**Kick-off: telepresence robot**

Clinics, schools and offices want absent staff to move about a building and talk to people face to face. We will build a telepresence robot: a wheeled base carrying a portrait screen and camera, driven by a remote user. Volume is 600 a year.

**People and screen**
- Visible picture at least 300 mm high, so that a face appears life size.
- Camera between 1.15 and 1.45 m above the floor, aimed at least 20° up and down from level.

**Moving about**
- Indoors and dry, on hard floors and short carpet.
- No wider than 520 mm. It turns round on the spot inside a 650 mm circle at any screen angle.
- At least 0.75 m/s, over bevelled door sills of 10 mm and ramps of 1:12.
- Mass no more than 25 kg.
- Eight hours on a charge at an average draw of 35 W.
- It finds its own way back to its dock.

**Safety**
- It must not drive down stairs.
- A bystander can stop it with a control between 0.9 and 1.2 m up. It stops from full speed within 0.35 m.
- With the robot held steady below the screen, a hand may press with 50 N on the screen's top edge, backward or sideways. The same force may press down on the stop control and on anything standing on top of the base.

**It must fit**
- Our dock: two contacts 50 mm apart and 130 mm above the floor, at the robot's back, and an infrared beacon.
- The VESA 75 pattern at the screen's mount.
- Our charger's 5.5 x 2.1 mm plug.

No cable may show outside.

We are a small robot builder. Any moulding tool we pay for has one cavity and at most one slide, and assembly is by hand at a bench.

---

**A tall load on a small footprint**

The turning circle wants a short base and the camera wants height, so tipping governs the layout. I put battery, motors and ballast low and keep the head light. I estimate 20 kg in all, with the centre of mass 24 mm behind the drive axle. On a 1:12 ramp the weight pulls back with 196 N x 0.083 = 16 N. Braking at 1.5 m/s² takes another 30 N.

**Keeping the driven wheels on the floor**

Two driven wheels near the middle let the robot turn about its own centre. It needs castors at both ends. On a rigid chassis, with castor contacts 98 mm ahead of the axle and 150 behind, the drive wheels would hang 5 mm clear at the foot of a ramp. Separately sprung drive wheels would follow the floor, but every 1 mm by which one spring gives more than the other, across the 396 mm track, moves the screen's top 3.4 mm sideways.

I choose a rocker. One 4.76 mm steel plate carries both drive wheels and the front castor, and pivots 45 mm ahead of the axle. The body rests on that pivot and on two rear castors. Rubber buffers allow about 6° nose up and 4° nose down. The ramp's foot asks for 3.7° up and its crest for 3.7° down. Two coil-over dampers limit pitching. A 290 x 69.85 x 12.7 mm steel bar, 2 kg, seats the rear castors and keeps weight behind the pivot.

**Motors inside the wheels**

Geared motors would lie across the base, where the rocker and its clamps need the room. Hub motors fit inside 135 mm wheels. At 120 rpm they give 0.85 m/s. Braking down a ramp takes 46 N, or 1.6 N m per wheel, against 2.5 rated. Each wheel runs on a 6003 and a 6002 bearing on a hollow axle, which also brings the leads out.

**Where the screen tilts**

A hinge at mid-height would nearly balance the head. But its lower half would swing back 72 mm at 20°, so the screen would have to stand that far ahead of the mast. I put the hinge at the lower edge, 928 mm up, and the screen's face stands only 10 mm ahead of the mast.

The price is torque. A 2.1 kg head centred about 0.2 m above the hinge, tilted 25° during a stop, asks for 2.3 N m. A 1 N m worm gear motor with a 17:51 gear pair gives about 2.85 N m and 20°/s, and the worm holds without power.

A hand is stronger. With the screen fully back, 50 N at its top edge plus the head's weight makes 20 N m, or 6.7 N m at a gearbox that bears 2.4. So the pinion sits in a slip clutch: 2 faces x 0.3 x 515 N x 5.85 mm = 1.8 N m, or 5.4 at the head. A 6 mm steel pin then ends the travel. It takes 20 N m / 8.6 mm = 2.3 kN, about 450 MPa in bending, so it is hardened. The 6 mm pivot pin takes about 1.9 kN of the reaction, 9.7 mm outside its support: nearly 900 MPa, so its hardness or diameter is still to be settled.

**One fixed mast**

A telescopic mast would suit more people, but its joint play grows at the screen, and one height meets the camera range. I use a 60 x 56 mm aluminium extrusion with 2.5 mm walls, on a milled foot with four M8 bolts. At the cable hole, 50 N at the screen's top gives about 8 MPa before the hole's own stress rise. All cables for the head climb inside. P-clips on both sides of the hinge hold the three main ones, with a slack S between, and a web keeps those off the gears.

**Seeing walls, floor and stairs**

A lidar that looks out over the deck maps the rooms. Four sonars catch glass ahead, and a small camera under the head watches the floor. Four cliff sensors look outward, 17° down. The front pair's axis meets the floor about 310 mm ahead of the front castor's contact. From 0.85 m/s, stopping takes 0.85² / (2 x 1.5) = 0.24 m, plus 0.05 m in 60 ms of reaction, which would leave only about 20 mm. So software caps forward speed at 0.78 m/s: 0.78² / 3 + 0.047 = 0.25 m leaves about 60 mm. The rear pair sees less far, so reversing is held to 0.4 m/s.

The stop button stands on a flat behind the head and is struck downward, so the blow lands near the rear castors instead of pushing the robot over. The drivers brake under power first; timers without software then cut their supply.

**What 600 a year pays for**

- Covers: moulded ABS, with PC-ABS for the head, in walls of 2 to 2.5 mm with draft. Where openings lie across the draw, one slide forms them; the shell's four sonar holes are drilled in a jig. Printing would be slow for a shell nearly 400 mm wide.
- Chassis, brackets and shelf: laser-cut and bent sheet, which needs no tool of its own.
- Neck, clamps and hinge: milled. Axles, hubs and pins: turned. Gears: hobbed.
- Bought: castors, dampers, stators, magnet rings, bearings, tilt motor, lidar, display, computers and the 353 Wh pack.

**Building it and getting back in**

Ballast, mast and rear castors go on the chassis first, then the rocker with its wheels, then shelf, boards and battery. The shell drops over the bare mast. The neck follows as a finished unit with its clutch set, then the head, and the deck last.

For service the deck lifts off by a slot round the mast and exposes the sockets. The unplugged shell passes over the head when turned 45°. The battery then slides out forward. The neck lifts out of the mast once head, collar, neck screws and pull dowels are removed.

**Check against the brief**

- Picture: met, 345 mm against 300. Camera: met, 1.32 m, within 1.15 to 1.45. Tilt: met, 25° each way against 20°.
- Width: met, 465 mm over the hubs against 520. Turning circle: met, about 470 mm upright and 540 with the screen tilted back, against 650. Once the castors move outward it is about 600, to be checked then.
- Speed: met, 0.78 m/s as capped for the stairs, against 0.75.
- Ramp: travel and torque suffice. Braking downhill takes 46 N from drive tyres that carry an estimated 74 N at rest but only about 60 N in that stop, a grip of nearly 0.8, so it is to be tested.
- Sill: to be tested. The front castor relies on the bevel; a square 10 mm edge would need about all the tyres' grip. On a narrow sill the drive wheels ask for 7° nose down where the rocker has 4°, so the front castor lifts; buffers and rocker need more room, and the dampers more stroke.
- Carpet: not shown. The motors push with 2 x 2.5 / 0.0675 = 74 N at rated torque; drag and turning on it are to be measured.
- Mass: about 20 kg by estimate, to be weighed.
- Running time: met with a new pack, 353 / 35 = 10.1 h. Cells of 2.9 Ah would give 292 / 35 = 8.3 h, a 4% margin that goes as the pack ages, so it has 3.5 Ah ones of the same size: 353 x 0.8 / 35 = 8.1 h with a fifth lost, to be confirmed on an aged pack.
- Stairs: to be tested; the forward margin is about 60 mm at the capped speed.
- Stop control: met, about 1.05 m up, within 0.9 to 1.2. Stopping distance: about 0.21 m on the level from 0.78 m/s by calculation, to be tested.
- 50 N presses: stop pin and mast hold on paper, the pivot pin not yet. Pressing the stop button puts only 50 N x 92 mm on the hinge; the hood under it has to be worked out. The shelf under the lidar may sag several millimetres, so that press is to be tested, and the turret's permitted load asked of its maker.
- Dock contacts, beacon receiver, VESA 75 and charging plug: met. Finding the dock is to be tested.
- Hidden cables: missed, as short leads pass beneath the base. Those of the rear cliff sensors hang at 69 mm, under a hem at 88, and show from a few metres behind. All these leads need covers.
- One cavity and one slide per moulding tool: met.

These weak spots stay open. The rocking onto the buffers depends on the pivot and not on the castors, so the pivot must move forward too; what pull the robot must stand has to be asked of the buyer. By estimate, a steady forward pull of about 10 N at the screen's top rocks the free-standing robot's body onto its buffers, and about 15 N tips the robot over. Backward it takes only 12 N when the rear castors have swung forward. A child pulls harder, so standing firm is missed. All castors must move outward, with the covers, dock contacts and cliff sensors, which also loads the drive tyres for the ramp; the rocker then needs more than its 4° nose down at the crest. Castor contacts kept 200 mm from the axle fit the 650 mm circle and raise the 12 N to 196 x 0.176 / 1.34 = 26 N; harder pulls will still tip the robot, so a label on the mast's front, 0.84 m up, warns people not to pull or lean on it. The model that follows has neither the castors further out nor parking brakes, and each holds up its release. Holding on a ramp without power is missed too: the shorted motors let the robot creep down. Both wheels need spring-applied brakes with a hand release that hold twice the ramp's 16 N, so that a robot of 25 kg stands too. Their current has to fit within the 35 W, and their thickness within the 8 mm beside each hub plus the 27 mm a side that the width still allows. The mast hides a 22° wedge behind the lidar, so an obstacle sensor must be added at the back.

design.py (build123d, millimetres) builds the pieces and their assembly, and ends with product, the parts list, where each made piece names the folder of its shop programs. Its other words: bodies: what moves as one, the first standing still; joins: how the copies of a body hold; joints: a tree, each at 0 in the pose drawn; stops: copies that meet at the end of a range; loops: pins that close a linkage; couples: gears, screws, belts and cables; rolls: how it runs on the floor; springs: their two ends; cables: drawn only; order: each copy with the way it comes from, and how far; show: about six seconds of the product at work; along: threaded on before the wire is fixed; yearly: how many are made in a year; spec: the ratings, loads, sizes and flows of such a product; drives: what moves each axis; tolerances: datums, sizes and fits that matter, by piece. Part 1 of 4:

FILE: design.py
"""Telepresence robot: two hub motors and three castors under a moulded base, a fixed mast and a tilting screen.

The drive wheels and the front castor share a sprung and damped rocker, and the body stands on its pivot and on the two rear castors.
The robot faces -y, and its left is +x. The origin lies on the floor, midway between the drive wheels.
The base covers and the sheet parts are drawn about that origin, the neck about the tilt axis,
the wheel parts along their axle, and the head about the middle of its face.
"""

from functools import cache
from math import acos, asin, atan, atan2, cos, degrees, hypot, pi, radians, sin, sqrt, tan

from build123d import *


# ---------------------------------------------------------------- shop standards
WALL, DRAFT = 2.5, 1  # mouldings
INSIDE_ROUND, SHUT_OFF = WALL / 2, 4  # where two of their walls meet; the lean of an edge along which the mould's halves shut
PLATE, SHEET, PCB = 2.66, 1.52, 1.6
DOWEL, DOWEL_L = 4, 10  # ISO 2338
DOWEL_SLOT = (5, 4.02, 6)  # length, width and depth: the second dowel of a pair only stops the piece from turning
PULL_DOWEL, PULL_DOWEL_L, PULL_THREAD = 5, 12, (3, 6)  # DIN 7979 D
CLEAR = {2.2: 2.7, 2.5: 2.7, 2.9: 3.4, 3: 3.4, 4: 4.5, 4.2: 4.8, 5: 5.3, 6: 6.6, 8: 9}  # clearance holes
PILOT = {2.2: 1.7, 2.9: 2.3, 4.2: 3.3}  # for thread-forming screws
STANDOFF, STANDOFF_HOLE, CLINCH_HOLE = 8, 4.2, 5.4  # self-clinching M3 standoffs and nuts, and M4 nuts
DRIVER_STANDOFF = 12  # keeps the drivers' pins well clear of the screw heads in the chassis
P_CLIP, P_CLIP_SCREW, P_CLIP_END = (6, 10, 1.2), 11, 16  # bore, width and band; from the bundle's axis to the screw and to the legs' end
LEAD_IN = 0.5

# ---------------------------------------------------------------- base covers
HEM_Z, SHELL_TOP = 88, 235
HEM_REAR, TOP_REAR = 173, 160  # the back is one leaning plane
SHELL_ROWS = [  # height, half width, front, rear, corner radius
    (HEM_Z, 175, 186, HEM_REAR, 46),
    ((HEM_Z + SHELL_TOP) / 2, 172, 176, (HEM_REAR + TOP_REAR) / 2, 44),
    (SHELL_TOP, 162, 159, TOP_REAR, 41),
]
BOW, TAPER, REAR_TIGHTER = 5, 4.5, 6  # crown of the front; the plan widens to the back, where its corners are tighter
BACK_LEAN = degrees(atan((HEM_REAR - TOP_REAR) / (SHELL_TOP - HEM_Z)))
FRONT_LEAN = 10
LEDGE, LEDGE_FRONT = 36, -76  # flanges under the deck
ARCH_X, ARCH_R, ARCH_END, ARCH_BLEND, HEM_ROUND = 199, 73, 10, 18, 1.5
FLARE = [(ARCH_X, ARCH_R + WALL), (180, 81), (167, 99)]  # lip, middle and root of the wheel arch: x, radius
VISOR_Z, VISOR_FOOT_Y, VISOR_TOP_Y, VISOR_ROUNDS = 181, -127, -89, (22, 14)
BAND_TOP, BAND_INSET = 244, 7
SEAM = 0.3
REAR_SEAM = 0.8  # behind the deck and its insert, with room for what is left of their gates
DECK_ROWS = [(BAND_TOP, 9, 32), (251, 19, 32), (258, 40, 36), (264, 74, 38), (267, 112, 32)]  # height, inset, corner radius
DECK_SEAT = BAND_TOP - WALL
VISOR_LEDGE = DECK_SEAT - WALL
VISOR_SCREWS = [(x, y) for x in (-136, 136) for y in (-36, 50)]
GATE_TAB, GATE_TAB_AT = (5, 8), (123, -76)  # the visor is gated on a tab at each side of its opening, which stands free under the deck
DECK_SCREWS, DECK_PEGS, INSERT_SCREWS = [(-70, 134), (70, 134)], [(-70, -132), (70, -132)], [(-18, 134), (18, 134)]
DECK_BOSS_TOP, DECK_WELL, PEG, PEG_GROMMET = 251, 7, (5.3, 236), (8, 5)  # the peg's diameter and tip; its grommet's hole and bore
MAST_PLAY, INSERT_FRONT = 1.1, 115  # the insert fills the slot by which the deck leaves the mast
WELLS = [(x, y) for x in (-143, 143) for y in (-60, 88)]
WELL_D, WELL_FLOOR = 22, 112
SONAR_X, SONAR_Z, SONAR_D = (-99, -63, 63, 99), 158, 14
BRACKET_X, BRACKET_ENDS, BRACKET_Z = 127, (70, 96), (225, 193)  # centre line: upright, ends of both arms, their heights
BRACKET_UPRIGHT, BRACKET_ARM = 7, 4.5
LAMP_Z, LAMP = 207, 17
LENS_RIM, LENS_RIM_T, LENS_PLAY = 2.5, 1.6, 0.1
LIDAR_Y, LIDAR_D, LIDAR_STEP, LIDAR_TOP, TURRET_D = -84, 49, 288, 301, 44
LIDAR_Z, LIDAR_FOOT, LIDAR_HOLES = 242, (58, 7), 46
PLINTH, PLINTH_TOP = 57, 269
SWITCH_AT, JACK_AT, FAN_AT, BEACON_AT = (-100, 160), (-66, 160), (86, 190), (0, 156)  # x, z on the back
CONTACTS_AT, CONTACT_D, CONTACT_H, CONTACT_STUD = [(-25, 130), (25, 130)], 15, 6, 13  # the heads stand out past the hem
FAN, FAN_HOLES = 40, 32
RELEASES_AT, RELEASE_CUT = [(44, 200), (-44, 200)], (22, 28.5)  # a brake release switch for each wheel, and its cut-out
RELEASE_RIM, RELEASE_DEPTH, RELEASE_TAB = (25, 31, 2.2), 17, (6.3, 0.8, 9)

# ---------------------------------------------------------------- drive wheel, along its axle from the tyre's middle
TRACK, WHEEL_D, TYRE_W, TYRE_WALL = 396, 135, 42, 59
AXLE_Z = WHEEL_D / 2
RIM_D, RIM_IN, RIM_OUT = 109, -20, 22
HUB_D, HUB_TIP_D, HUB_OUT, HUB_DISC = 85, 74, 33, 44
MAGNET_D, MAGNET_BORE, MAGNET_Z, POLES = 94, 83, (-10, 12), 20
STATOR_D, STATOR_Z, STATOR_HUB, TEETH, COIL_END = 82, (-9, 11), 42, 18, 4
MAGNET_T, TOOTH_W, COIL_L, COIL_W = 2, 5.5, 14, (8, 12.5)  # the coil's width at the tooth's root and at its shoe
ROTOR_ROOM, ROTOR_RELIEF = (80, 19), (24, 31.5)  # diameter and floor
INNER_BEARING, INNER_BEARING_Z = (17, 35, 10), -33  # 6003
OUTER_BEARING, OUTER_BEARING_Z = (15, 32, 9), 19.5  # 6002
WAVE = 1.6  # working height of the wave washer
COVER_T, COVER_BOSS, COVER_LIP, COVER_SPIGOT, COVER_PCD, COVER_BOLTS = 4, 44, (30, 2), (88, 2.5), 101.5, 6
AXLE_D, AXLE_END, AXLE_BORE, AXLE_FLAT, FLAT_END = 16, -90, (10, 76), 7, -40
COLLAR_D, STATOR_SEAT = 21.5, (-12, 14)
KEY, KEY_Z, KEY_DEPTH = (5, 16), 1, 3  # DIN 6885
CLIP_GROOVE = (16.2, 1.1)  # DIN 471
LEAD_HOLE, LEAD_Z, LEAD_BUSH = 8, -17.5, (7, 7)
HALL_Z, HALL_R, HALL_SCREWS = -14, (12, 43), [(0, -17), (0, 17)]
ENCODER_RING = (50, 58, 2.4)

# ---------------------------------------------------------------- running gear and chassis
CASTOR_D, CASTOR_W, CASTOR_TYRE = 62, 35, 12
CASTOR_H, CASTOR_TRAIL, CASTOR_PLATE, CASTOR_HOLES = 79, 22, (55, 42), (45, 32)
FRONT_CASTOR_Y, REAR_CASTOR_X, REAR_CASTOR_Y = -120, 100, 128
BALLAST, BALLAST_Y, BALLAST_SCREWS = (290, 69.85, 12.7), 130, [(-136, REAR_CASTOR_Y), (136, REAR_CASTOR_Y)]
CHASSIS_Z = CASTOR_H + BALLAST[2]
FLOOR_Z = CHASSIS_Z + PLATE
CHASSIS_X, CHASSIS_Y, CHASSIS_CORNER, CHASSIS_RIM = 163, (-171, 163), 30, 20
BLOCK_X, BLOCK_L, BLOCK_W, CAP_Z = 128, 54, 44, 36
BLOCK_Z, BLOCK_LEAD = AXLE_Z - AXLE_FLAT + 1, (9.525, 11)  # the way for the leads is a notch in the underside: width and depth
CAP_SCREWS = [(x, y) for x in (-16, 16) for y in (-14, 14)]
CAP_SINK, CAP_SINK_D = 7, 11
BLOCK_SCREWS, BLOCK_DOWELS = [(0, -14), (0, 14)], [(-8, -17), (8, 17)]
ROCKER_T, ROCKER_Y, ROCKER_WINDOW = 4.76, -45, (16, 46)
ROCKER_FLANK, NOSE_X, NOSE_Y = [(149, -30), (112, -82)], 30, (-96, -142)
NOSE_ROOM = 3  # in the chassis and the keeper
ROCKER_TOP = CASTOR_H + ROCKER_T
BEAM, BEAM_SCREWS, BEAM_DOWELS = 15.875, (-66, 0, 66), (-48, 48)  # square bar
ROCKER_Z = CASTOR_H - BEAM / 2
HANGER_X, HANGER, HANGER_SCREWS = 99, (40, 12, 11), (-13, 13)  # length, thickness and depth under the pivot
ROCKER_BUSH, ROCKER_SHOULDER, ROCKER_PLAY = (8, 9.5, 15), 16, 0.2  # bore, length and flange
BEAM_X = HANGER_X - HANGER[1] / 2 - 1 - ROCKER_PLAY
BUFFER, BUFFER_X, BUFFER_Y = (12, 10.1, 3.5), 60, (-80, 12)  # rubber stops: root, tip and height
BUFFER_UP = CHASSIS_Z - BUFFER[2] - ROCKER_Z
NOSE_UP, NOSE_DOWN = (round(degrees(acos((ROCKER_TOP - ROCKER_Z) / hypot(out, BUFFER_UP)) - atan2(out, BUFFER_UP)), 1) for out in (abs(y - ROCKER_Y) + BUFFER[1] / 2 for y in BUFFER_Y))
# A coil-over damper lies along each side, from a lever on the rocker back to an ear of the chassis. Both press the front and rear castors down with 1.5 N m.
DAMPER_L, DAMPER_Z, DAMPER_STROKE = 70, 124, (-7, 5)  # between its eyes, of which the lever's is over the axle; their height; in and out
DAMPER_EYE, DAMPER_TUBE, DAMPER_ROD = (12, 11.8), (13, 10, 42), 4  # diameter and width; diameter, start and end
DAMPER_SPRING, DAMPER_SEAT = (1.5, 17, 36), (18, 2.5)  # wire, outside and fitted length (41 when free); diameter and thickness of its seats
DAMPER_PIN, M5_WASHER, M5_NUT = (6, 12), 1, 4.7  # diameter and length of the shoulder
DAMPER_X = CHASSIS_X - PLATE - M5_WASHER - DAMPER_PIN[1] / 2
LEVER_X, LEVER_HEEL, LUG_R, LEVER_ROOM = DAMPER_X - DAMPER_PIN[1] / 2 - M5_WASHER, 9, 8, 2  # its outer face, its foot behind the screws, the metal round each pin
POD, POD_AT, POD_Z = (80, 25), (-106, -155.5), 73
POD_SCREWS, POD_WALL = [(-24, 1), (28, 1)], 2
POD_GROMMET = (16, 12)  # hole and bore, which the sensor's plug passes
FRONT_CLIFF, REAR_CLIFF, CLIFF_SPLAY, CLIFF_DIP = (50, -163), (24, 150), 22, 17  # each pair looks outward, along the floor
CLIFF, CLIFF_HOLES, CLIFF_DROP = (24, 10, 2), [(-9, 0), (9, 0)], 9.8
CLIFF_FOOT, CLIFF_SCREWS = 20, [(-6, 14), (6, 14)]
BATTERY, BATTERY_Y = (134, 138, 42), -30
STRAP_L, STRAP_W, STRAP_PAD, STRAP_FOOT, STRAP_FOOT_Y, STRAP_LIP = 110, 34, 2.2, 21, -5, 16
STRAP_TOP = FLOOR_Z + BATTERY[2] + STRAP_PAD
STRAP_SCREWS = [(-81, STRAP_FOOT_Y), (81, STRAP_FOOT_Y)]
RIBBON, RIBBON_LOOP, RIBBON_TAIL = (20, 0.4), (45, 20), 40
KEEPER, KEEPER_SCREWS = (90, 67, 16), [(-18, -157), (18, -157)]  # width, length and height of the battery's front stop
LEAD_GROMMETS = [(-92, 48), (92, 48)]
POSTS, POST_H = [(-108, -132), (108, -132), (-112, 36), (112, 36)], 60
SHELF_Z = FLOOR_Z + POST_H
SHELF_TOP = SHELF_Z + SHEET
SHELF_X, SHELF_Y, SHELF_RIM = 124, (-154, 52), 12
LIGHT_Y = -152  # face of the light board, at the lamp's height
LIGHT_WEB, LIGHT_FOOT, LIGHT_SCREWS = 240, (190, -130), [(-70, -139), (70, -139)]
STAND_W, STAND_Y, STAND_FOOT, STAND_SCREWS = 60, -118, 26, [(-16, -103), (16, -103)]  # lidar bracket

# ---------------------------------------------------------------- mast and neck
MAST_W, MAST_FRONT, MAST_REAR, MAST_ROUNDS = 60, 66, 122, (7, 16)
MAST_WALL, MAST_TOP = 2.5, 900
MAST_Y = (MAST_FRONT + MAST_REAR) / 2
FOOT, FOOT_CORNER, FOOT_BOLTS, SPIGOT_H, FOOT_BORE = (108, 88, 25), 10, (84, 68), 50, 25
MAST_Z = FLOOR_Z + FOOT[2]
MAST_SCREWS = [(x, z) for x in (-17, 17) for z in (12, 41)]  # above the mast's end
GROMMET_Z, GROMMET_D, GROMMET_BORE = 216, 20, 15
WARNING, WARNING_Z = (40, 60, 0.2), 840  # label on the mast's front: width, height and thickness; its middle
TILT_Y, TILT_Z, TILT = 74, 928, 25
MODULE, PINION_TEETH, SECTOR_TEETH, BACKLASH, SECTOR_SPAN = 1, 17, 51, 0.06, 30.5
PINION_Y = 23  # from here on about the tilt axis
PINION_Z = -sqrt((MODULE * (PINION_TEETH + SECTOR_TEETH) / 2) ** 2 - PINION_Y**2)
MESH = degrees(atan2(PINION_Z, PINION_Y))
WEB_X, BOSS_X, BOSS_R, BOSS_Y = (1, 9), 10, 7, 1.5
STOP_PIN, STOP_PIN_AT, STOP_LOBE = (6, 26), (10.5, 4.6), 5.5  # the sector meets it at both ends of the tilt
NECK_X, NECK_Y, NECK_Z = BOSS_X, (39.3, MAST_REAR - MAST_WALL - TILT_Y), (-108, -11)
NECK_SCREWS = [(x, z) for x in (-5, 5) for z in (-80, -37)]
NECK_DOWELS, COLLAR_SCREWS = [(5, -100), (5, -60)], [(-5, -19), (5, -19)]  # the dowels go into the web
FENCE, NECK_CLIP = 27, (-4.5, -102)  # the web runs on so far behind the boss, between the gears and the cables; the screw of their clip
GEAR_X, SECTOR_T, PINION_X, PINION_T = 10.2, 7, 10, 8
SECTOR_HUB, SECTOR_ARM = 7, 9
HUB_BUSH, HUB_BUSH_X = (8, 5.5, 15), 6.5  # bore, length and flange; its seat also takes the gearbox's boss
SPINDLE, SPINDLE_FLAT, SPINDLE_L, SPINDLE_PITCH = 9, 3.7, 17, 0.75  # slip clutch
LINING, CLUTCH_NUT = (9.1, 14, 1), (11, 2)
DISC_SPRING, DISCS = (9.2, 18, 0.7, 0.87), 3  # in series; each is 1.2 high when free, so they have 1 of travel, and press with 515 N
MOTOR_HOLES, MOTOR_SINK = [(y, z) for y in (-9, 9) for z in (-25, 8)], 4  # about the output shaft
MOTOR_SHAFT, MOTOR_FLAT, PINION_PLAY = 6, 2.5, 0.02
PIN_D, PIN_X, PIN_MAGNET, MAGNET_SINK, PIN_SCREW_X = 6, (-17.4, 26), (4, 2), 0.4, -4
EAR_T, EAR_H, EAR_DROP = 7, 14, 7
EAR_X = (-GEAR_X - 1 - EAR_T, GEAR_X + SECTOR_T)
SECTOR_SCREW, SECTOR_DOWEL, SENSOR_SCREWS, SENSOR_GAP = 10.5, 17, (10.5, 21), 4  # above the pivot
SECTOR_BUSH = 10  # it stands out of its ear, and pilots the sector
COLLAR_WALL, COLLAR_SILL, COLLAR_LIP = 2.2, -21, 53  # its back is a drum round the tilt axis, which ends at that angle
COLLAR_EDGE = [(-3, COLLAR_SILL), (-1, -17), (-0.2, -5), (4, -3), (7, 12)]  # of its sides
COLLAR_RELIEF = 1  # in the front wall, where the sector ends its swing
CHIN_W, CHIN_DEPTH, CHIN_Z, CHIN_WALL, CHIN_EYE = 40, 14, (886, 904, 909.5), 2, 6.5
CHIN_ROUND = 3
CHIN_LAND = 1.2  # in place of a sharp tip
CHIN_LEAD = (10, MAST_TOP - 3.8)  # open notch in the mast behind the chin, into which the lead is laid

# ---------------------------------------------------------------- head: x across, y up, z toward the viewer
HEAD_Y, HEAD_Z = 56, 1126.5
HEAD_W, HEAD_H, HEAD_CORNER, HEAD_BOW, HEAD_EDGE = 265, 423, 35, 3, 3
BEZEL_DEPTH, BEZEL_LIP, LIP_INSET = 9, 1.5, 1.4
BACK_GATE, GATE_POCKET = (HEAD_W / 2, -25), (16, 0.6)  # a pocket in the bezel's rear edge takes what is left of the gate on the back's rim
BACK_ROWS = [(BEZEL_DEPTH, 0), (17, 2), (25, 9), (33, 28), (40, 62)]  # depth, inset
BACK_DEPTH = BACK_ROWS[-1][0]
SCREEN, SCREEN_Y = (215, 345), -2
PANEL, PANEL_Y, PANEL_ROOM, TAPE = (225, 354, 5.5), -3.5, 1, 0.5  # taped to the bezel, with room to expand
DOME, DOME_Y, DOME_SINK, DOME_WALL = (57, 33), 191.5, 5, 1.6
MIC_X, MIC_D = 50, 3
BAR, BAR_Y = (188, 5), -191.5
FRAME_T, FRAME_DEPTH, FRAME_X, FRAME_Y, FRAME_RIM = 2.28, 12, 110, (-181, 172), 12
FRAME_BACK, FRAME_NOTCH = FRAME_DEPTH + FRAME_T, (54, -171.5)
FRAME_SCREWS = [(x, y) for x in (-80, 80) for y in (-201, 186)]
BACK_SCREWS, BACK_BOSS = [(x, y) for x in (-121, 121) for y in (-168, -56, 56, 168)], 13
MOUNT, MOUNT_Y, MOUNT_PLATE, MOUNT_T, RIB_TOP = 75, -126, 90, 4.5, -106  # VESA 75
SEAT_Y, STUD_L = -176, 12  # the bracket is stepped for the frame from there up
HOOD_W, HOOD_TOP, HOOD_ROUND, HOOD_EDGE = 69, -96, 18, 25  # covers the collar's drum down to that angle, 1.8 to 3 clear of it
HOOD_DEPTH, HOOD_BROW = (66, 80), 5  # at its lower edge and at its flat top, and the round of that top
APRON_W, APRON_R, APRON_DEPTH, APRON_ROOT = 53.6, 20.4, 15, (-210, -211)  # a guard round the tilt axis, under the bezel
STOP_DEPTH, STOP_HOLE = 60, 16.4  # the stop button stands on the hood's top, so that it is struck downward, between the wheels
SPEAKERS, SPEAKER_D, VENTS_Y, ANTENNAS = [(-36, -44), (36, -44)], 40, 120, [(-36, 88), (36, 88)]
HEAD_CLIP, CLIP_AT = (4.6, -140), (-3, -51)  # the screw of the clip that grips the cables from the mast, and the guide that leads two on to the board
CAMERA_SCREWS, CAMERA_DEPTH, BAR_SCREWS, BAR_BOARD_DEPTH = 40, 9, 104, 7.2
ANDROID, ANDROID_HOLES, ANDROID_Y = (100, 72), (92, 64), 50

# ---------------------------------------------------------------- boards: size, holes, place and sockets
DRIVER, DRIVER_HOLES, DRIVER_AT = (52, 90), (43, 81), [(-106, -79), (106, -79)]
POWER, POWER_HOLES, POWER_AT = (184, 72), [(x, y) for x in (-87.5, 0, 87.5) for y in (-31.5, 31.5)], (0, 12)
CONTROL, CONTROL_HOLES, CONTROL_AT = (84, 92), (75, 83), (-74, -76)
COMPUTER, COMPUTER_HOLES, COMPUTER_AT = (85, 56), (58, 49), (75, -70)
LIGHT, LIGHT_HOLES = (270, 42), [(-108, 0), (-36, 0), (36, 0), (108, 0)]
BAR_BOARD, MIC_BOARD, SENSOR_BOARD = (218, 10), (26, 14), (13, 32)
DRIVER_PLUGS = {"supply": (0, -39), "motor": (0, 23), "release": (16.5, 23), "sensors": (21, -15), "control": (-21, -15)}
LIGHT_PLUG, BAR_PLUG, MIC_PLUG, SENSOR_PLUG, HALL_PADS = (-48, -15), (-50, 0), (5, 0), (1, -11.5), (-23, 0)
HALL_PHASES = [(23.3, angle) for angle in (212, 228, 244)]
BATTERY_VOLTS, WHEEL_AMPS = 25.2, 7
POWER_PLUGS = {"battery": (-48, 30), "switch": (-32, 31), "jack": (-21, 31), "dock": (-10, 31), "stop": (11, 31), "earth": (21, 31), "head": (30, 31), "fan": (44, 31),
               "right drive": (-86, -14), "left drive": (86, -14), "control": (-36, -31), "monitor": (-18, -31), "computer": (40, -31)}
CONTROL_PLUGS = {**{f"sonar {k}": (-24 + 16 * k, -41) for k in range(4)}, **{f"cliff {k}": (-37, -27 + 13 * k) for k in range(4)}, "right drive": (-37, 27),
                 "left drive": (37, 29), "monitor": (37, 14), "computer": (37, -1), "lights": (37, -13), "flow": (37, -25), "power": (22, 41), "tilt": (8, 41), "angle": (-6, 39.5),
                 "beacon": (-21, 39.5)}


# ================================================================ helpers
BELOW, ABOVE = (Align.CENTER, Align.CENTER, Align.MAX), (Align.CENTER, Align.CENTER, Align.MIN)


def grid(pitch, at=(0, 0)):
    """The four corners of a hole pattern."""
    return [(at[0] + i * pitch[0] / 2, at[1] + j * pitch[1] / 2) for i in (-1, 1) for j in (-1, 1)]


def polar(radius, angle):
    return radius * cos(radians(angle)), radius * sin(radians(angle))


def plan(z, half, front, rear, corner, rear_corner=None, taper=0, bow=BOW, rear_bow=0):
    """A rounded outline at height z, whose front and rear may be bowed and whose sides may taper."""
    a, b = half - taper, half + taper
    with BuildSketch(Plane.XY.offset(z)) as outline:
        with BuildLine():
            ThreePointArc((-a, bow - front), (0, -front), (a, bow - front))
            Line((a, bow - front), (b, rear - rear_bow))
            if rear_bow:
                ThreePointArc((b, rear - rear_bow), (0, rear), (-b, rear - rear_bow))
            else:
                Line((b, rear), (-b, rear))
            Line((-b, rear - rear_bow), (-a, bow - front))
        make_face()
        front_corners, rear_corners = outline.vertices().group_by(Axis.Y)
        fillet(front_corners, corner)
        fillet([v for v in outline.vertices() if v.Y > 0], rear_corner or corner)
    return outline.sketch


def lofted(sections):
    with BuildPart() as body:
        loft(sections)
    return body.part


def prism(sketch, amount, **how):
    with BuildPart() as body:
        extrude(sketch, amount, **how)
    return body.part


def turned(profile):
    """A round piece from its half section of (radius, z)."""
    with BuildPart() as piece:
        with BuildSketch(Plane.XZ):
            Polygon(*profile, align=None)
        revolve(axis=Axis.Z)
    return piece.part


def top_plan(z, inset, corner=None, longer=0):
    """The shell's top outline, drawn in by inset; its rear may lie further back."""
    _, half, front, rear, radius = SHELL_ROWS[-1]
    corner = corner or radius - inset
    return plan(z, half - inset, front - inset, rear - inset + longer, corner, corner - REAR_TIGHTER, TAPER)


@cache
def skin(inset=0):
    """The base's outer body from hem to band, or the same drawn in by inset."""
    return lofted([plan(z, half - inset, front - inset, rear - inset, r - inset, r - inset - REAR_TIGHTER, TAPER) for z, half, front, rear, r in SHELL_ROWS])


def band(inset=0, top=BAND_TOP):
    """The bevelled body above the shell."""
    return lofted([top_plan(SHELL_TOP, inset), top_plan(top, inset + BAND_INSET * (top - SHELL_TOP) / (BAND_TOP - SHELL_TOP))])


def crown(inset=0):
    """The deck's dome, or the same lowered by inset."""
    return lofted([top_plan(z - inset, edge + 0.6 * inset, corner) for z, edge, corner in DECK_ROWS])


def flares(inset=0):
    """Both wheel arches as solids; with inset, the room under them, which runs out past the lip."""
    (lip_x, lip_r), (mid_x, mid_r), (root_x, root_r) = FLARE
    curve = [(lip_x, lip_r - inset if inset else lip_r), (mid_x - 0.55 * inset, mid_r - 0.85 * inset), (root_x - 0.95 * inset, root_r - 0.35 * inset)]
    reach = ARCH_X + (60 if inset else 0)
    with BuildPart() as arches:
        with BuildSketch(Plane.XY.offset(AXLE_Z)):
            with BuildLine():
                ThreePointArc(*curve)
                Polyline(curve[2], (root_x - 4 - inset, curve[2][1]), (root_x - 4 - inset, 0), (reach, 0), *([(reach, curve[0][1])] if inset else []), curve[0])
            make_face()
        revolve(axis=Axis((0, 0, AXLE_Z), (1, 0, 0)))
        split(bisect_by=Plane.XY.offset(HEM_Z))
        mirror(about=Plane.YZ)
    return arches.part


def flared(inset=0):
    """The base's outer body with the arches blended into its sides; with inset, the room inside."""
    with BuildPart() as body:
        add(skin(inset))
        add(flares(inset))
        roots = [body.edges().sort_by_distance((side * (SHELL_ROWS[1][1] - inset), 0, AXLE_Z + 88))[0] for side in (-1, 1)]
        fillet(roots, ARCH_BLEND + inset)
    return body.part


def arch_ends():
    """What the rounding takes off the lower ends of both arches."""
    with BuildSketch(Plane.XZ) as corners:
        with Locations((0, HEM_Z)):
            Rectangle(2 * (ARCH_X + ARCH_END), 2 * ARCH_END)
            RectangleRounded(2 * ARCH_X, 4 * ARCH_END, ARCH_END, align=(Align.CENTER, Align.MIN), mode=Mode.SUBTRACT)
    return prism(corners.sketch, ARCH_R + 2 * ARCH_END, both=True)


def visor_field(gap=0):
    """What the visor takes out of the shell's front, seen from the side."""
    foot, top = (VISOR_FOOT_Y - gap, VISOR_Z + gap), (VISOR_TOP_Y - gap, SHELL_TOP)
    with BuildSketch(Plane.YZ) as side:
        Polygon((-260, foot[1]), foot, top, (260, SHELL_TOP), (260, 300), (-260, 300), align=None)
        for corner, radius in zip((foot, top), VISOR_ROUNDS):
            fillet(side.vertices().sort_by_distance(corner)[0], radius)
    return prism(side.sketch, 260, both=True)


def front_y(x, z):
    """Where the shell's front lies."""
    t = (z - HEM_Z) / (SHELL_TOP - HEM_Z)
    half, front = (sum(row[k] * w for row, w in zip(SHELL_ROWS, ((1 - t) * (1 - 2 * t), 4 * t * (1 - t), t * (2 * t - 1)))) for k in (1, 2))
    return BOW * (x / (half - TAPER)) ** 2 - front


def on_front(x, z, y=None):
    """A plane on the front of the base, its z pointing out."""
    return Plane((x, front_y(x, z) if y is None else y, z), (1, 0, 0), (0, -cos(radians(FRONT_LEAN)), sin(radians(FRONT_LEAN))))


def on_back(x, z):
    """A plane on the back of the base, its z pointing out."""
    return Plane((x, HEM_REAR - (z - HEM_Z) * tan(radians(BACK_LEAN)), z), (-1, 0, 0), (0, cos(radians(BACK_LEAN)), sin(radians(BACK_LEAN))))


def cone(at, d, z0, z1, draft=DRAFT):
    """A boss or core pin, d across at z0, that narrows toward z1."""
    tip = d - 2 * abs(z1 - z0) * tan(radians(draft))
    return Solid.make_cone(d / 2, tip / 2, abs(z1 - z0), Plane((*at, z0), z_dir=(0, 0, z1 - z0)))


def strip(plane, path, thickness):
    """The section of a bent sheet: path is its right-hand face, and the inside radii equal the thickness."""
    points = [Vector(*p) for p in path]
    ways = [(b - a).normalized() for a, b in zip(points, points[1:])]
    lefts = [Vector(-w.Y, w.X) for w in ways]
    mitres = [lefts[0], *((a + b) / (1 + a.dot(b)) for a, b in zip(lefts, lefts[1:])), lefts[-1]]
    other = [p + m * thickness for p, m in zip(points, mitres)]
    with BuildSketch(plane) as section:
        Polygon(*points, *other[::-1], align=None)
        for p, q, a, b in zip(points[1:], other[1:], ways, ways[1:]):
            inner, outer = (q, p) if a.cross(b).Z > 0 else (p, q)
            fillet(section.vertices().sort_by_distance(inner)[0], thickness)
            fillet(section.vertices().sort_by_distance(outer)[0], 2 * thickness)
    return section.sketch


def holes(places, d, z, depth):
    """Plain holes that go down from z."""
    return [Solid.make_cylinder(d / 2, depth, Plane((x, y, z), z_dir=(0, 0, -1))) for x, y in places]


def drilled(at, along, d, depth):
    """A blind hole, plain to depth."""
    return Solid.make_cylinder(d / 2, depth, Plane(at, z_dir=along))


def lead_in(at, along, d):
    """The chamfer at a bore's mouth."""
    return Solid.make_cone(d / 2 + LEAD_IN, d / 2 - LEAD_IN, 2 * LEAD_IN, Plane(at, z_dir=along))


def dowel_slot(first, second, z):
    """The outline of the slot for the second of two dowels. It points at the first."""
    with BuildSketch(Plane((*second, z))) as slot:
        SlotOverall(*DOWEL_SLOT[:2], rotation=degrees(atan2(second[1] - first[1], second[0] - first[0])))
    return slot.sketch


def dowel_seats(first, second, z, depth):
    """A reamed hole and a slot that go down from z, with their lead-ins."""
    slot = dowel_slot(first, second, z)
    with BuildPart() as seats:
        add([*holes([first], DOWEL, z, depth), lead_in((*first, z), (0, 0, -1), DOWEL)])
        extrude(slot, -DOWEL_SLOT[2])
        extrude(slot.translate((0, 0, -LEAD_IN)), LEAD_IN, taper=-45)
    return seats.part


def gear_outline(teeth):
    """Involute teeth of 20 degrees, one of them on +x."""
    pitch = MODULE * teeth / 2
    base, tip, root = pitch * cos(radians(20)), pitch + MODULE, pitch - 1.25 * MODULE
    involute = lambda r: tan(acos(min(base / r, 1))) - acos(min(base / r, 1))
    half = lambda r: degrees((pi * MODULE / 2 - BACKLASH) / (2 * pitch) + involute(pitch) - involute(r))
    start = max(base, root)
    radii = [start + (tip - start) * k / 4 for k in range(5)]
    with BuildSketch() as outline:
        with BuildLine():
            for k in range(teeth):
                a, step = 360 * k / teeth, 360 / teeth
                for side in (-1, 1):
                    Spline(*(polar(r, a + side * half(r)) for r in radii))
                    if start > root:
                        Line(polar(root, a + side * half(start)), polar(start, a + side * half(start)))
                ThreePointArc(polar(tip, a - half(tip)), polar(tip, a), polar(tip, a + half(tip)))
                ThreePointArc(polar(root, a + half(start)), polar(root, a + step / 2), polar(root, a + step - half(start)))
        make_face()
    return outline.sketch


def mast_section(z=0, inset=0, y=0):
    """The mast's outline about its own middle: flat in front, rounder behind."""
    with BuildSketch(Plane((0, y, z))) as section:
        Rectangle(MAST_W - 2 * inset, MAST_REAR - MAST_FRONT - 2 * inset)
        for k, radius in zip((0, -1), MAST_ROUNDS):
            fillet(section.vertices().group_by(Axis.Y)[k], radius - inset)
    return section.sketch


def head_plan(depth, inset):
    corner = HEAD_CORNER - min(inset, 2.5 + inset / 8)
    return plan(-depth, HEAD_W / 2 - inset, HEAD_H / 2 - inset, HEAD_H / 2 - inset, corner, bow=HEAD_BOW, rear_bow=HEAD_BOW)


def head_back(inset=0):
    """The body of the head's back, or the room inside it."""
    shifts = [(0, 1), (0.2, 0.95), (0.65, 0.7), (0.95, 0.3), (1, 0.15)]  # the wall's direction at each row
    return lofted([head_plan(depth - inset * down, edge + inset * across) for (depth, edge), (down, across) in zip(BACK_ROWS, shifts)])


# ================================================================ base covers
def back_openings(depth=8, reach=5):
    """Level holes for the switches, socket, docking eye and contacts, and the fan's outlet"""
    rounds = [(SWITCH_AT, 20.1), (JACK_AT, 8.4), (BEACON_AT, 10.1), *((at, CLEAR[4]) for at in CONTACTS_AT)]
    level = lambda at: Plane(on_back(*at).offset(-WALL / 2).origin, (-1, 0, 0), (0, 1, 0)).offset(-depth)
    with BuildPart() as pins:
        for at, d in rounds:
            with BuildSketch(level(at)):
                Circle(d / 2)
        for at in RELEASES_AT:
            with BuildSketch(level(at)):
                Rectangle(RELEASE_CUT[0], RELEASE_CUT[1] + 0.2)
        with BuildSketch(level(FAN_AT)):
            with Locations(*grid((FAN_HOLES, FAN_HOLES))):
                Circle(CLEAR[3] / 2 + 0.1)
            for y in range(-15, 16, 5):
                with Locations((0, y)):
                    SlotOverall(2 * sqrt(18.5**2 - y * y), 2.8)
        extrude(amount=depth + reach)
    return pins.part.solids()


def shell_moulding():
    opening = top_plan(SHELL_TOP - WALL, LEDGE, 26)
    under_ledge = lambda body: body.edges().filter_by_position(Axis.Z, SHELL_TOP - WALL - 0.1, SHELL_TOP - WALL + 0.1)
    with BuildPart() as ledge:
        with BuildSketch(Plane.XY.offset(SHELL_TOP - WALL)):
            with Locations((0, LEDGE_FRONT)):
                Rectangle(400, 300, align=(Align.CENTER, Align.MIN))
            add(top_plan(0, LEDGE, 26), mode=Mode.SUBTRACT)
        extrude(amount=2 * WALL)
    with BuildPart() as room:
        add(flared(WALL))
        add(ledge.part, mode=Mode.SUBTRACT)
        fillet(under_ledge(room).filter_by(lambda edge: edge.distance_to(opening) > LEDGE / 2), INSIDE_ROUND)
        add([cone(at, WELL_D, SHELL_TOP - WALL, WELL_FLOOR, 1.5) for at in WELLS], mode=Mode.SUBTRACT)
        fillet(under_ledge(room).filter_by(lambda edge: edge.is_closed), INSIDE_ROUND)
    with BuildPart() as shell:
        add(flared())
        fillet(shell.edges().group_by(Axis.Z)[0].filter_by(GeomType.LINE, reverse=True), HEM_ROUND)
        add(room.part, mode=Mode.SUBTRACT)
        add(arch_ends(), mode=Mode.SUBTRACT)
        add(visor_field(), mode=Mode.SUBTRACT)
        add([cone(at, 9.4, WELL_FLOOR, FLOOR_Z) for at in WELLS])
        add([cone(at, WELL_D - 4, SHELL_TOP, WELL_FLOOR + 2, 1.5) for at in WELLS], mode=Mode.SUBTRACT)
        add([cone(at, PILOT[4.2] + 0.15, FLOOR_Z, WELL_FLOOR - 1, 0.5) for at in WELLS], mode=Mode.SUBTRACT)
        add(holes(VISOR_SCREWS + DECK_SCREWS + INSERT_SCREWS, CLEAR[2.9], SHELL_TOP, WALL), mode=Mode.SUBTRACT)
        add(back_openings(), mode=Mode.SUBTRACT)
    return shell.part


SONARS = [on_front(x, SONAR_Z) for x in SONAR_X]


def make_base_shell():
    with BuildPart() as shell:
        add(shell_moulding())
        add([drilled(at.offset(2).origin, -at.z_dir, SONAR_D, 8) for at in SONARS], mode=Mode.SUBTRACT)
    return shell.part


def light_shape(side, grow=0):
    """A light's outline seen from the front: the bracket on that side, or with side 0 the square lamp."""
    with BuildSketch(Plane.XZ.offset(130)) as shape:
        if side:
            u, w, (top, bottom), (top_end, bottom_end) = BRACKET_UPRIGHT / 2 + grow, BRACKET_ARM / 2 + grow, BRACKET_Z, BRACKET_ENDS
            outside, inside = [(BRACKET_X + u, top + w), (BRACKET_X + u, bottom - w)], [(BRACKET_X - u, bottom + w), (BRACKET_X - u, top - w)]
            points = [(top_end - grow, top - w), (top_end - grow, top + w), *outside, (bottom_end - grow, bottom - w), (bottom_end - grow, bottom + w), *inside]
            Polygon(*[(side * x, z) for x, z in points[::-side]], align=None)
            for k, (x, z) in enumerate(points):
                fillet(shape.vertices().sort_by_distance((side * x, z))[0], 6 + grow if k in (2, 3) else 1)
        else:
            with Locations((0, LAMP_Z)):
                RectangleRounded(LAMP + 2 * grow, LAMP + 2 * grow, 1.5 + grow)
    return prism(shape.sketch, 90)


def deck_recess():
    return lofted([top_plan(z, DECK_ROWS[0][1] - SEAM - draft, longer=REAR_SEAM - SEAM) for z, draft in ((DECK_SEAT, 0), (BAND_TOP + 1, 0.1))])


def band_room():
    """The room inside the band, under the visor's ledge."""
    with BuildPart() as room:
        add(band(WALL, VISOR_LEDGE))
        fillet(room.edges().group_by(Axis.Z)[-1], WALL)
    return room.part


def visor_opening(top=BAND_TOP):
    """The opening in the visor's ledge, which narrows upward."""
    return lofted([top_plan(z, LEDGE + (z - VISOR_LEDGE) * tan(radians(SHUT_OFF)), 26) for z in (VISOR_LEDGE, top)])


def visor_pins():
    """The holes in the visor's posts: pilots for its own screws and the deck's, and clear ones for the insert's."""
    pilots = [cone(at, PILOT[2.9] + 0.1, SHELL_TOP, DECK_SEAT, 0.5) for at in VISOR_SCREWS + DECK_SCREWS]
    return pilots + [cone(at, CLEAR[2.9] + 0.2, SHELL_TOP, DECK_SEAT) for at in INSERT_SCREWS]


def make_visor():
    with BuildPart() as visor:
        add(skin())
        add(skin(WALL), mode=Mode.SUBTRACT)
        add(visor_field(SEAM), mode=Mode.INTERSECT)
        add(band())
        add(band_room(), mode=Mode.SUBTRACT)
        add(deck_recess(), mode=Mode.SUBTRACT)
        add([cone(at, 7.4, VISOR_LEDGE, SHELL_TOP) for at in VISOR_SCREWS + DECK_SCREWS + INSERT_SCREWS])
        with BuildSketch(Plane.XY.offset(DECK_SEAT)):
            with Locations(*[(side * GATE_TAB_AT[0], GATE_TAB_AT[1]) for side in (-1, 1)]):
                Rectangle(*GATE_TAB)
        extrude(amount=BAND_TOP - DECK_SEAT, taper=DRAFT)
        add(visor_opening(), mode=Mode.SUBTRACT)
        add(visor_pins(), mode=Mode.SUBTRACT)
        add(holes(DECK_PEGS, PEG_GROMMET[0], DECK_SEAT, WALL), mode=Mode.SUBTRACT)
        add([light_shape(side, LENS_PLAY) for side in (-1, 0, 1)], mode=Mode.SUBTRACT)
    return visor.part


def light_guide(side):
    """It lies flush in the visor, with a rim that is glued on behind."""
    with BuildPart() as rim:
        add(light_shape(side, LENS_RIM))
        add(skin(WALL + LENS_PLAY), mode=Mode.INTERSECT)
    with BuildPart() as guide:
        add(light_shape(side))
        add(skin(), mode=Mode.INTERSECT)
        add(rim.part)
        add(skin(WALL + LENS_PLAY + LENS_RIM_T), mode=Mode.SUBTRACT)
    return guide.part


def make_left_light_guide():
    return light_guide(1)


def make_right_light_guide():
    with BuildPart() as guide:
        add(light_guide(1))
        mirror(about=Plane.YZ, mode=Mode.REPLACE)
    return guide.part


def make_status_lens():
    return light_guide(0)


def plinth(inset=0):
    """The square seat round the lidar, or the room under it."""
    with BuildPart() as seat:
        with BuildSketch(Plane((0, LIDAR_Y, PLINTH_TOP - inset))):
            RectangleRounded(PLINTH - 2 * inset, PLINTH - 2 * inset, 8 - inset)
        extrude(amount=inset + 250 - PLINTH_TOP - 1.5 * inset, taper=-2)
    return seat.part


def deck_body():
    with BuildPart() as body:
        add(crown())
        extrude(top_plan(BAND_TOP, *DECK_ROWS[0][1:]), WALL, dir=(0, 0, -1))
    return body.part


def deck_slot(width, front, corner, draft):
    """A strip from front out through the back of the deck."""
    with BuildSketch(Plane((0, front, DECK_SEAT))) as slot:
        RectangleRounded(width, 150, corner, align=(Align.CENTER, Align.MIN))
    return prism(slot.sketch, 30, taper=draft)


def deck_wells(wall=0):
    return [cone(at, DECK_WELL + 2 * wall, PLINTH_TOP, BAND_TOP - 1.25 * wall) for at in DECK_SCREWS]


def make_deck():
    """With its two screws out, it lifts off the pegs' grommets and the lidar, and leaves the mast by its slot."""
    with BuildPart() as wells:
        add(deck_wells(2))
        add(crown(WALL / 2) + prism(top_plan(DECK_SEAT, DECK_ROWS[1][1], 32), WALL), mode=Mode.INTERSECT)
    with BuildPart() as deck:
        add(deck_body())
        add(plinth())
        add(crown(WALL), mode=Mode.SUBTRACT)
        add(plinth(WALL), mode=Mode.SUBTRACT)
        add(wells.part)
        add(deck_wells() + holes(DECK_SCREWS, CLEAR[2.9], BAND_TOP, WALL), mode=Mode.SUBTRACT)
        add([cone(at, PEG[0] + 0.2, DECK_BOSS_TOP + 1.5, PEG[1], 0.5) for at in DECK_PEGS])
        add([cone(at, PILOT[2.9], PEG[1], DECK_BOSS_TOP, 0.5) for at in DECK_PEGS], mode=Mode.SUBTRACT)
        chamfer([edge for face in deck.faces().group_by(Axis.Z)[0] for edge in face.outer_wire().edges()], LEAD_IN)
        add(holes([(0, LIDAR_Y)], LIDAR_D + 2.4, PLINTH_TOP, WALL), mode=Mode.SUBTRACT)
        add(deck_slot(MAST_W + 2 * MAST_PLAY, MAST_FRONT - MAST_PLAY, MAST_ROUNDS[0] + MAST_PLAY, -DRAFT), mode=Mode.SUBTRACT)
    return deck.part


def make_deck_insert():
    """It stays on the shell, behind the mast"""
    with BuildPart() as insert:
        add(deck_body())
        add(deck_slot(MAST_W + 2 * (MAST_PLAY - SEAM / 2), INSERT_FRONT, 1, DRAFT), mode=Mode.INTERSECT)
        add(crown(WALL), mode=Mode.SUBTRACT)
        add([cone(at, 6.4, DECK_BOSS_TOP + 1.5, DECK_SEAT) for at in INSERT_SCREWS])
        add([cone(at, PILOT[2.9] + 0.1, DECK_SEAT, DECK_BOSS_TOP, 0.5) for at in INSERT_SCREWS], mode=Mode.SUBTRACT)
        extrude(mast_section(DECK_SEAT, -MAST_PLAY + SEAM, MAST_Y), 30, taper=-DRAFT, mode=Mode.SUBTRACT)
    return insert.part


def pod_body(inset=0):
    with BuildPart() as body:
        with BuildSketch(Plane.XY.offset(CHASSIS_Z - POD_Z)):
            RectangleRounded(POD[0] - 2 * inset, POD[1] - 2 * inset, 6 - inset)
        extrude(amount=POD_Z + inset - CHASSIS_Z, taper=2)
        fillet(body.edges().group_by(Axis.Z)[0], 3 - inset)
    return body.part


def make_sensor_pod():
    """Under the front right corner."""
    with BuildPart() as pod:
        add(pod_body())
        add(pod_body(POD_WALL), mode=Mode.SUBTRACT)
        add([cone(at, 6.4, POD_WALL, CHASSIS_Z - POD_Z) for at in POD_SCREWS])
        add([cone(at, PILOT[2.9] + 0.15, CHASSIS_Z - POD_Z, POD_WALL + 1, 0.5) for at in POD_SCREWS], mode=Mode.SUBTRACT)
        add(holes([(0, 0)], 8.4, POD_WALL, POD_WALL), mode=Mode.SUBTRACT)
    return pod.part


CONTACT_PROFILE = [(0, -CONTACT_STUD), (1.5, -CONTACT_STUD), (2, LEAD_IN - CONTACT_STUD), (2, 0),  # M4 stud
                   (CONTACT_D / 2, 0), (CONTACT_D / 2, CONTACT_H - 1), (CONTACT_D / 2 - 1, CONTACT_H), (0, CONTACT_H)]


def make_dock_contact():
    return turned(CONTACT_PROFILE)


# ================================================================ drive wheel, inside
def bore_of(bearing):
    return bearing[0] / 2


def seat_of(bearing):
    return bearing[1] / 2


C = LEAD_IN
COLLAR_Z = INNER_BEARING_Z + INNER_BEARING[2]
AXLE_TIP = OUTER_BEARING_Z + OUTER_BEARING[2]
BEARING_FLOOR = AXLE_TIP + WAVE
SEAT_START = INNER_BEARING_Z - 3
STATOR_BORE = INNER_BEARING[0]
BIG_SEAT, SMALL_SEAT = bore_of(INNER_BEARING) + 0.006, bore_of(OUTER_BEARING) + 0.006  # m5
# from the inner end to the collar, and from the outer end to the collar; the shank and the stator's seat are slip fits
AXLE_INNER = [(AXLE_D / 2 - 0.015 - C, AXLE_END), (AXLE_D / 2 - 0.015, AXLE_END + C), (AXLE_D / 2 - 0.015, SEAT_START), (BIG_SEAT, SEAT_START + 1),
              (BIG_SEAT, COLLAR_Z), (COLLAR_D / 2, COLLAR_Z)]
AXLE_OUTER = [(SMALL_SEAT - C, AXLE_TIP), (SMALL_SEAT, AXLE_TIP - C), (SMALL_SEAT, OUTER_BEARING_Z), (STATOR_BORE / 2 - 0.01, OUTER_BEARING_Z),
              (STATOR_BORE / 2 - 0.01, STATOR_SEAT[0]), (COLLAR_D / 2, STATOR_SEAT[0])]
ROTOR_OUTSIDE = [(HUB_DISC / 2 - 1.5, HUB_OUT + 1.5), (HUB_DISC / 2, HUB_OUT), (HUB_TIP_D / 2 - 3, HUB_OUT), (HUB_TIP_D / 2, HUB_OUT - 2), (HUB_D / 2, RIM_OUT),
                 (RIM_D / 2 - 1, RIM_OUT), (RIM_D / 2, RIM_OUT - 1), (RIM_D / 2, RIM_IN + C), (RIM_D / 2 - C, RIM_IN)]

ROTOR_INSIDE = [(MAGNET_D / 2 + C, RIM_IN), (MAGNET_D / 2, RIM_IN + C), (MAGNET_D / 2, MAGNET_Z[1]), (ROTOR_ROOM[0] / 2 + 3, MAGNET_Z[1]), (ROTOR_ROOM[0] / 2, ROTOR_ROOM[1]),
                (seat_of(OUTER_BEARING) + C, ROTOR_ROOM[1]), (seat_of(OUTER_BEARING), ROTOR_ROOM[1] + C), (seat_of(OUTER_BEARING), BEARING_FLOOR), (ROTOR_RELIEF[0] / 2, BEARING_FLOOR)]
COVER_SEAT = seat_of(INNER_BEARING) - 0.01  # N7, since this ring turns under the load
COVER_FACE, COVER_END = RIM_IN - COVER_T, INNER_BEARING_Z - COVER_LIP[1]
COVER_OUTSIDE = [(COVER_BOSS / 2 - 1.5, COVER_END), (COVER_BOSS / 2, COVER_END + 1.5), (COVER_BOSS / 2, COVER_FACE), (RIM_D / 2 - C, COVER_FACE), (RIM_D / 2, COVER_FACE + C)]
COVER_RIM = [(MAGNET_D / 2 - 0.02 - C, RIM_IN + COVER_SPIGOT[1]), (MAGNET_D / 2 - 0.02, RIM_IN + COVER_SPIGOT[1] - C), (MAGNET_D / 2 - 0.02, RIM_IN), (RIM_D / 2, RIM_IN)]
COVER_INSIDE = [(COVER_SPIGOT[0] / 2, RIM_IN + COVER_SPIGOT[1]), (COVER_SPIGOT[0] / 2, RIM_IN), (COVER_SEAT + C, RIM_IN), (COVER_SEAT, RIM_IN - C),
                (COVER_SEAT, INNER_BEARING_Z), (COVER_LIP[0] / 2, INNER_BEARING_Z), (COVER_LIP[0] / 2, COVER_END)]
COVER_HOLES = [polar(COVER_PCD / 2, 360 * k / COVER_BOLTS) for k in range(COVER_BOLTS)]
COVER_THREAD = 8


def make_axle():
    """Hollow for the motor lead, with a flat for the clamp and a keyway for the stator."""
    d, depth = AXLE_BORE
    with BuildPart() as axle:
        add(turned([(0, AXLE_END + depth + d / 2 * tan(radians(31))), (d / 2, AXLE_END + depth), (d / 2, AXLE_END), *AXLE_INNER, *AXLE_OUTER[::-1], (0, AXLE_TIP)]))
        with BuildSketch(Plane.XY.offset(STATOR_SEAT[1])):
            Circle(COLLAR_D / 2)
            Circle(CLIP_GROOVE[0] / 2, mode=Mode.SUBTRACT)
        extrude(amount=CLIP_GROOVE[1], mode=Mode.SUBTRACT)
        with Locations((AXLE_FLAT, 0, FLAT_END)):
            Box(5, AXLE_D, FLAT_END - AXLE_END, align=(Align.MIN, Align.CENTER, Align.MAX), mode=Mode.SUBTRACT)
        with BuildSketch(Plane.YZ.offset(STATOR_BORE / 2 - KEY_DEPTH)):
            with Locations((0, KEY_Z)):
                SlotOverall(KEY[1] + 0.2, KEY[0], rotation=90)
        extrude(amount=KEY[0], mode=Mode.SUBTRACT)
        add(drilled((0, 0, LEAD_Z), (1, 0, 0), LEAD_HOLE, COLLAR_D), mode=Mode.SUBTRACT)
    return axle.part


def make_rotor_shell():
    with BuildPart() as shell:
        add(turned([(0, HUB_OUT + 1.5), *ROTOR_OUTSIDE, *ROTOR_INSIDE, (ROTOR_RELIEF[0] / 2, ROTOR_RELIEF[1]), (0, ROTOR_RELIEF[1])]))
        add([drilled((x, y, RIM_IN), (0, 0, 1), 3, COVER_THREAD) for x, y in COVER_HOLES], mode=Mode.SUBTRACT)
    return shell.part


def make_side_cover():
    with BuildPart() as cover:
        add(turned([*COVER_OUTSIDE, *COVER_RIM[::-1], *COVER_INSIDE]))
        add(holes(COVER_HOLES, CLEAR[3], RIM_IN, COVER_T), mode=Mode.SUBTRACT)
    return cover.part


def make_tyre():
    bore, half = RIM_D / 2 + 0.05, TYRE_W / 2
    with BuildPart() as tyre:
        with BuildSketch(Plane.XZ):
            with BuildLine():
                ThreePointArc((TYRE_WALL, half), (WHEEL_D / 2, 0), (TYRE_WALL, -half))
                Polyline((TYRE_WALL, -half), (bore, -half), (bore, half), (TYRE_WALL, half))
            make_face()
        revolve(axis=Axis.Z)
    return tyre.part


def make_stator_core():
    with BuildPart() as core:
        with BuildSketch(Plane.XY.offset(STATOR_Z[0])):
            Circle(STATOR_D / 2)
            Circle(STATOR_D / 2 - 2.5, mode=Mode.SUBTRACT)
            with PolarLocations(STATOR_D / 2, TEETH, 180 / TEETH):
                Rectangle(8, 2.5, mode=Mode.SUBTRACT)
            with PolarLocations((STATOR_HUB + STATOR_D) / 4 - 1, TEETH):
                Rectangle((STATOR_D - STATOR_HUB) / 2, TOOTH_W)
        extrude(amount=STATOR_Z[1] - STATOR_Z[0])
        add(turned([(STATOR_BORE / 2, STATOR_SEAT[1]), (STATOR_HUB / 2, STATOR_SEAT[1]), (STATOR_HUB / 2, HALL_Z), (HALL_R[0], HALL_Z), (HALL_R[0], STATOR_SEAT[0]), (STATOR_BORE / 2, STATOR_SEAT[0])]))
        with Locations((STATOR_BORE / 2, 0, 0)):
            Box(4.6, KEY[0] + 0.03, 40, mode=Mode.SUBTRACT)
        add([drilled((x, y, HALL_Z), (0, 0, 1), 2.5, 6) for x, y in HALL_SCREWS], mode=Mode.SUBTRACT)
    return core.part


def make_stator_winding():
    """58 turns of 0.63 wire on each tooth, joined in star. The coils have more layers toward the air gap, where the slots are wider."""
    height, middle, inner = STATOR_Z[1] - STATOR_Z[0], sum(STATOR_Z) / 2, STATOR_HUB / 2 + 2.6
    with BuildPart() as coil:
        for reach, width in zip((inner, inner + COIL_L), COIL_W):
            with BuildSketch(Plane.YZ.offset(reach)):
                with Locations((0, middle)):
                    SlotOverall(height + 2 * COIL_END, width, rotation=90)
        loft(ruled=True)
        with Locations((0, 0, middle)):
            Box(STATOR_D, TOOTH_W, height, mode=Mode.SUBTRACT)
    with BuildPart() as winding:
        with PolarLocations(0, TEETH):
            add(coil.part)
        with BuildSketch(Plane.XY.offset(STATOR_Z[1] + 1)):  # the links from coil to coil
            Circle(inner + 1)
            Circle(inner - 1.5, mode=Mode.SUBTRACT)
        extrude(amount=2)
    return winding.part


def make_magnet_ring():
    with BuildPart() as magnets:
        with BuildSketch(Plane.XY.offset(MAGNET_Z[0])):
            Circle(MAGNET_D / 2 - 0.03)
            Circle(MAGNET_BORE / 2, mode=Mode.SUBTRACT)
            with PolarLocations(MAGNET_BORE / 2, POLES):
                Rectangle(2 * MAGNET_T, 1.2, mode=Mode.SUBTRACT)
        extrude(amount=MAGNET_Z[1] - MAGNET_Z[0])
    return magnets.part


def ring(bore, outside, height):
    return turned([(bore / 2, 0), (outside / 2, 0), (outside / 2, height), (bore / 2, height)])


def bearing_rings(bore, outside, width):
    split_d = bore + 0.32 * (outside - bore)
    return ring(bore, split_d, width), ring(split_d + 0.2, outside, width)


def make_key():
    with BuildPart() as key:
        with BuildSketch():
            SlotOverall(KEY[1], KEY[0])
        extrude(amount=KEY[0])
    return key.part


def make_circlip():
    with BuildPart() as clip:
        with BuildSketch():
            with Locations((0, 0.45)):
                Circle(9.95)
            with Locations((-3.2, -9.6), (3.2, -9.6)):
                Circle(1.9)
                Circle(0.85, mode=Mode.SUBTRACT)
            Circle(CLIP_GROOVE[0] / 2, mode=Mode.SUBTRACT)
            Rectangle(3.3, 14, align=(Align.CENTER, Align.MAX), mode=Mode.SUBTRACT)
        extrude(amount=1)
    return clip.part


def make_hall_board():
    with BuildPart() as board:
        add(ring(2 * HALL_R[0], 2 * HALL_R[1], PCB))
        add(holes(HALL_SCREWS, CLEAR[2.5], PCB, PCB), mode=Mode.SUBTRACT)
    return board.part


BLOCK_H = CASTOR_H - BLOCK_Z
CAP_H = AXLE_Z - AXLE_FLAT - CAP_Z
BLOCK_BORE = BLOCK_X + BLOCK_L / 2 - TRACK / 2 - AXLE_END


def make_axle_block():
    """Drawn on its underside. The axle slides into the bore up to its floor, and its flat stands 1 proud for the cap to press on."""
    mouth, inward = (BLOCK_L / 2, 0, AXLE_Z - BLOCK_Z), (-1, 0, 0)
    with BuildPart() as block:
        Box(BLOCK_L, BLOCK_W, BLOCK_H, align=ABOVE)
        add([drilled(mouth, inward, AXLE_D, BLOCK_BORE), lead_in(mouth, inward, AXLE_D)], mode=Mode.SUBTRACT)
        Box(BLOCK_L, *BLOCK_LEAD, align=ABOVE, mode=Mode.SUBTRACT)
        add(holes(CAP_SCREWS + BLOCK_SCREWS, 6, BLOCK_H, BLOCK_H), mode=Mode.SUBTRACT)
        add(dowel_seats(*BLOCK_DOWELS, BLOCK_H, BLOCK_H), mode=Mode.SUBTRACT)
    return block.part


def cap_outline():
    """Square toward the middle of the robot, rounded toward the wheel, with a flute in each side."""
    with BuildSketch() as outline:
        RectangleRounded(BLOCK_L, BLOCK_W, 2)
        with Locations((BLOCK_L / 4, 0)):
            Rectangle(BLOCK_L / 2, BLOCK_W, mode=Mode.SUBTRACT)
        RectangleRounded(BLOCK_L, BLOCK_W, 12)
        with Locations((0, -BLOCK_W / 2 - 3.5), (0, BLOCK_W / 2 + 3.5)):
            Circle(7.5, mode=Mode.SUBTRACT)
    return outline.sketch


def make_axle_cap():
    with BuildPart() as cap:
        extrude(cap_outline(), CAP_H)
        add(holes(CAP_SCREWS, CLEAR[6], CAP_H, CAP_H), mode=Mode.SUBTRACT)
        add(holes(CAP_SCREWS, CAP_SINK_D, CAP_SINK, CAP_SINK), mode=Mode.SUBTRACT)
    return cap.part


# ================================================================ castors: origin on the plate, the wheels trail toward +x
CASTOR_AXLE = CASTOR_D / 2 - CASTOR_H


def make_castor_mount():
    with BuildPart() as mount:
        with BuildSketch():
            RectangleRounded(*CASTOR_PLATE[::-1], 4)
            with Locations(*grid(CASTOR_HOLES[::-1])):
                Circle(2.3, mode=Mode.SUBTRACT)
        extrude(amount=-2)
        Cylinder(15, 9, align=BELOW)  # ball race
        Cylinder(3.5, 34, align=BELOW)
    return mount.part


def make_castor_hood():
    gap = CASTOR_W - 2 * CASTOR_TYRE
    with BuildPart() as hood:
        with BuildSketch(Plane.XZ):
            with Locations((CASTOR_TRAIL, CASTOR_AXLE)):
                Circle(CASTOR_D / 2 + 3)
                Rectangle(200, 100, rotation=20, align=(Align.CENTER, Align.MAX), mode=Mode.SUBTRACT)
        extrude(amount=CASTOR_W / 2 - 0.5, both=True)
        fillet(hood.edges().filter_by(GeomType.CIRCLE), 2)
        with Locations((0, 0, -9.2)):
            Cylinder(12, 24, align=BELOW)
        with Locations(Location((CASTOR_TRAIL, 0, CASTOR_AXLE), (90, 0, 0))):
            Cylinder(CASTOR_D / 2 - 2, gap - 0.4)
            with Locations((0, 0, (gap - 0.4) / 2 + 10), (0, 0, -(gap - 0.4) / 2 - 10)):
                Cylinder(CASTOR_D / 2 + 1, 20, mode=Mode.SUBTRACT)
            Cylinder(3, CASTOR_W - 8)
        Cylinder(3.6, 34.2, align=BELOW, mode=Mode.SUBTRACT)
    return hood.part


def make_castor_wheel():
    with BuildPart() as wheel:
        Cylinder(CASTOR_D / 2, CASTOR_TYRE, align=ABOVE)
        fillet(wheel.edges().group_by(Axis.Z)[-1], 5)
        with BuildSketch(Plane.XY.offset(CASTOR_TYRE)):
            Circle(CASTOR_D * 0.38)
            Circle(CASTOR_D * 0.33, mode=Mode.SUBTRACT)
        extrude(amount=-1.5, mode=Mode.SUBTRACT)
        Cylinder(3.1, CASTOR_TYRE - 3.8, align=ABOVE, mode=Mode.SUBTRACT)
    return wheel.part


# ================================================================ chassis and what stands on it
CAP_PLACES, BLOCK_PLACES, BLOCK_PINS = ([(side * (BLOCK_X + x), side * y) for side in (1, -1) for x, y in places] for places in (CAP_SCREWS, BLOCK_SCREWS, BLOCK_DOWELS))
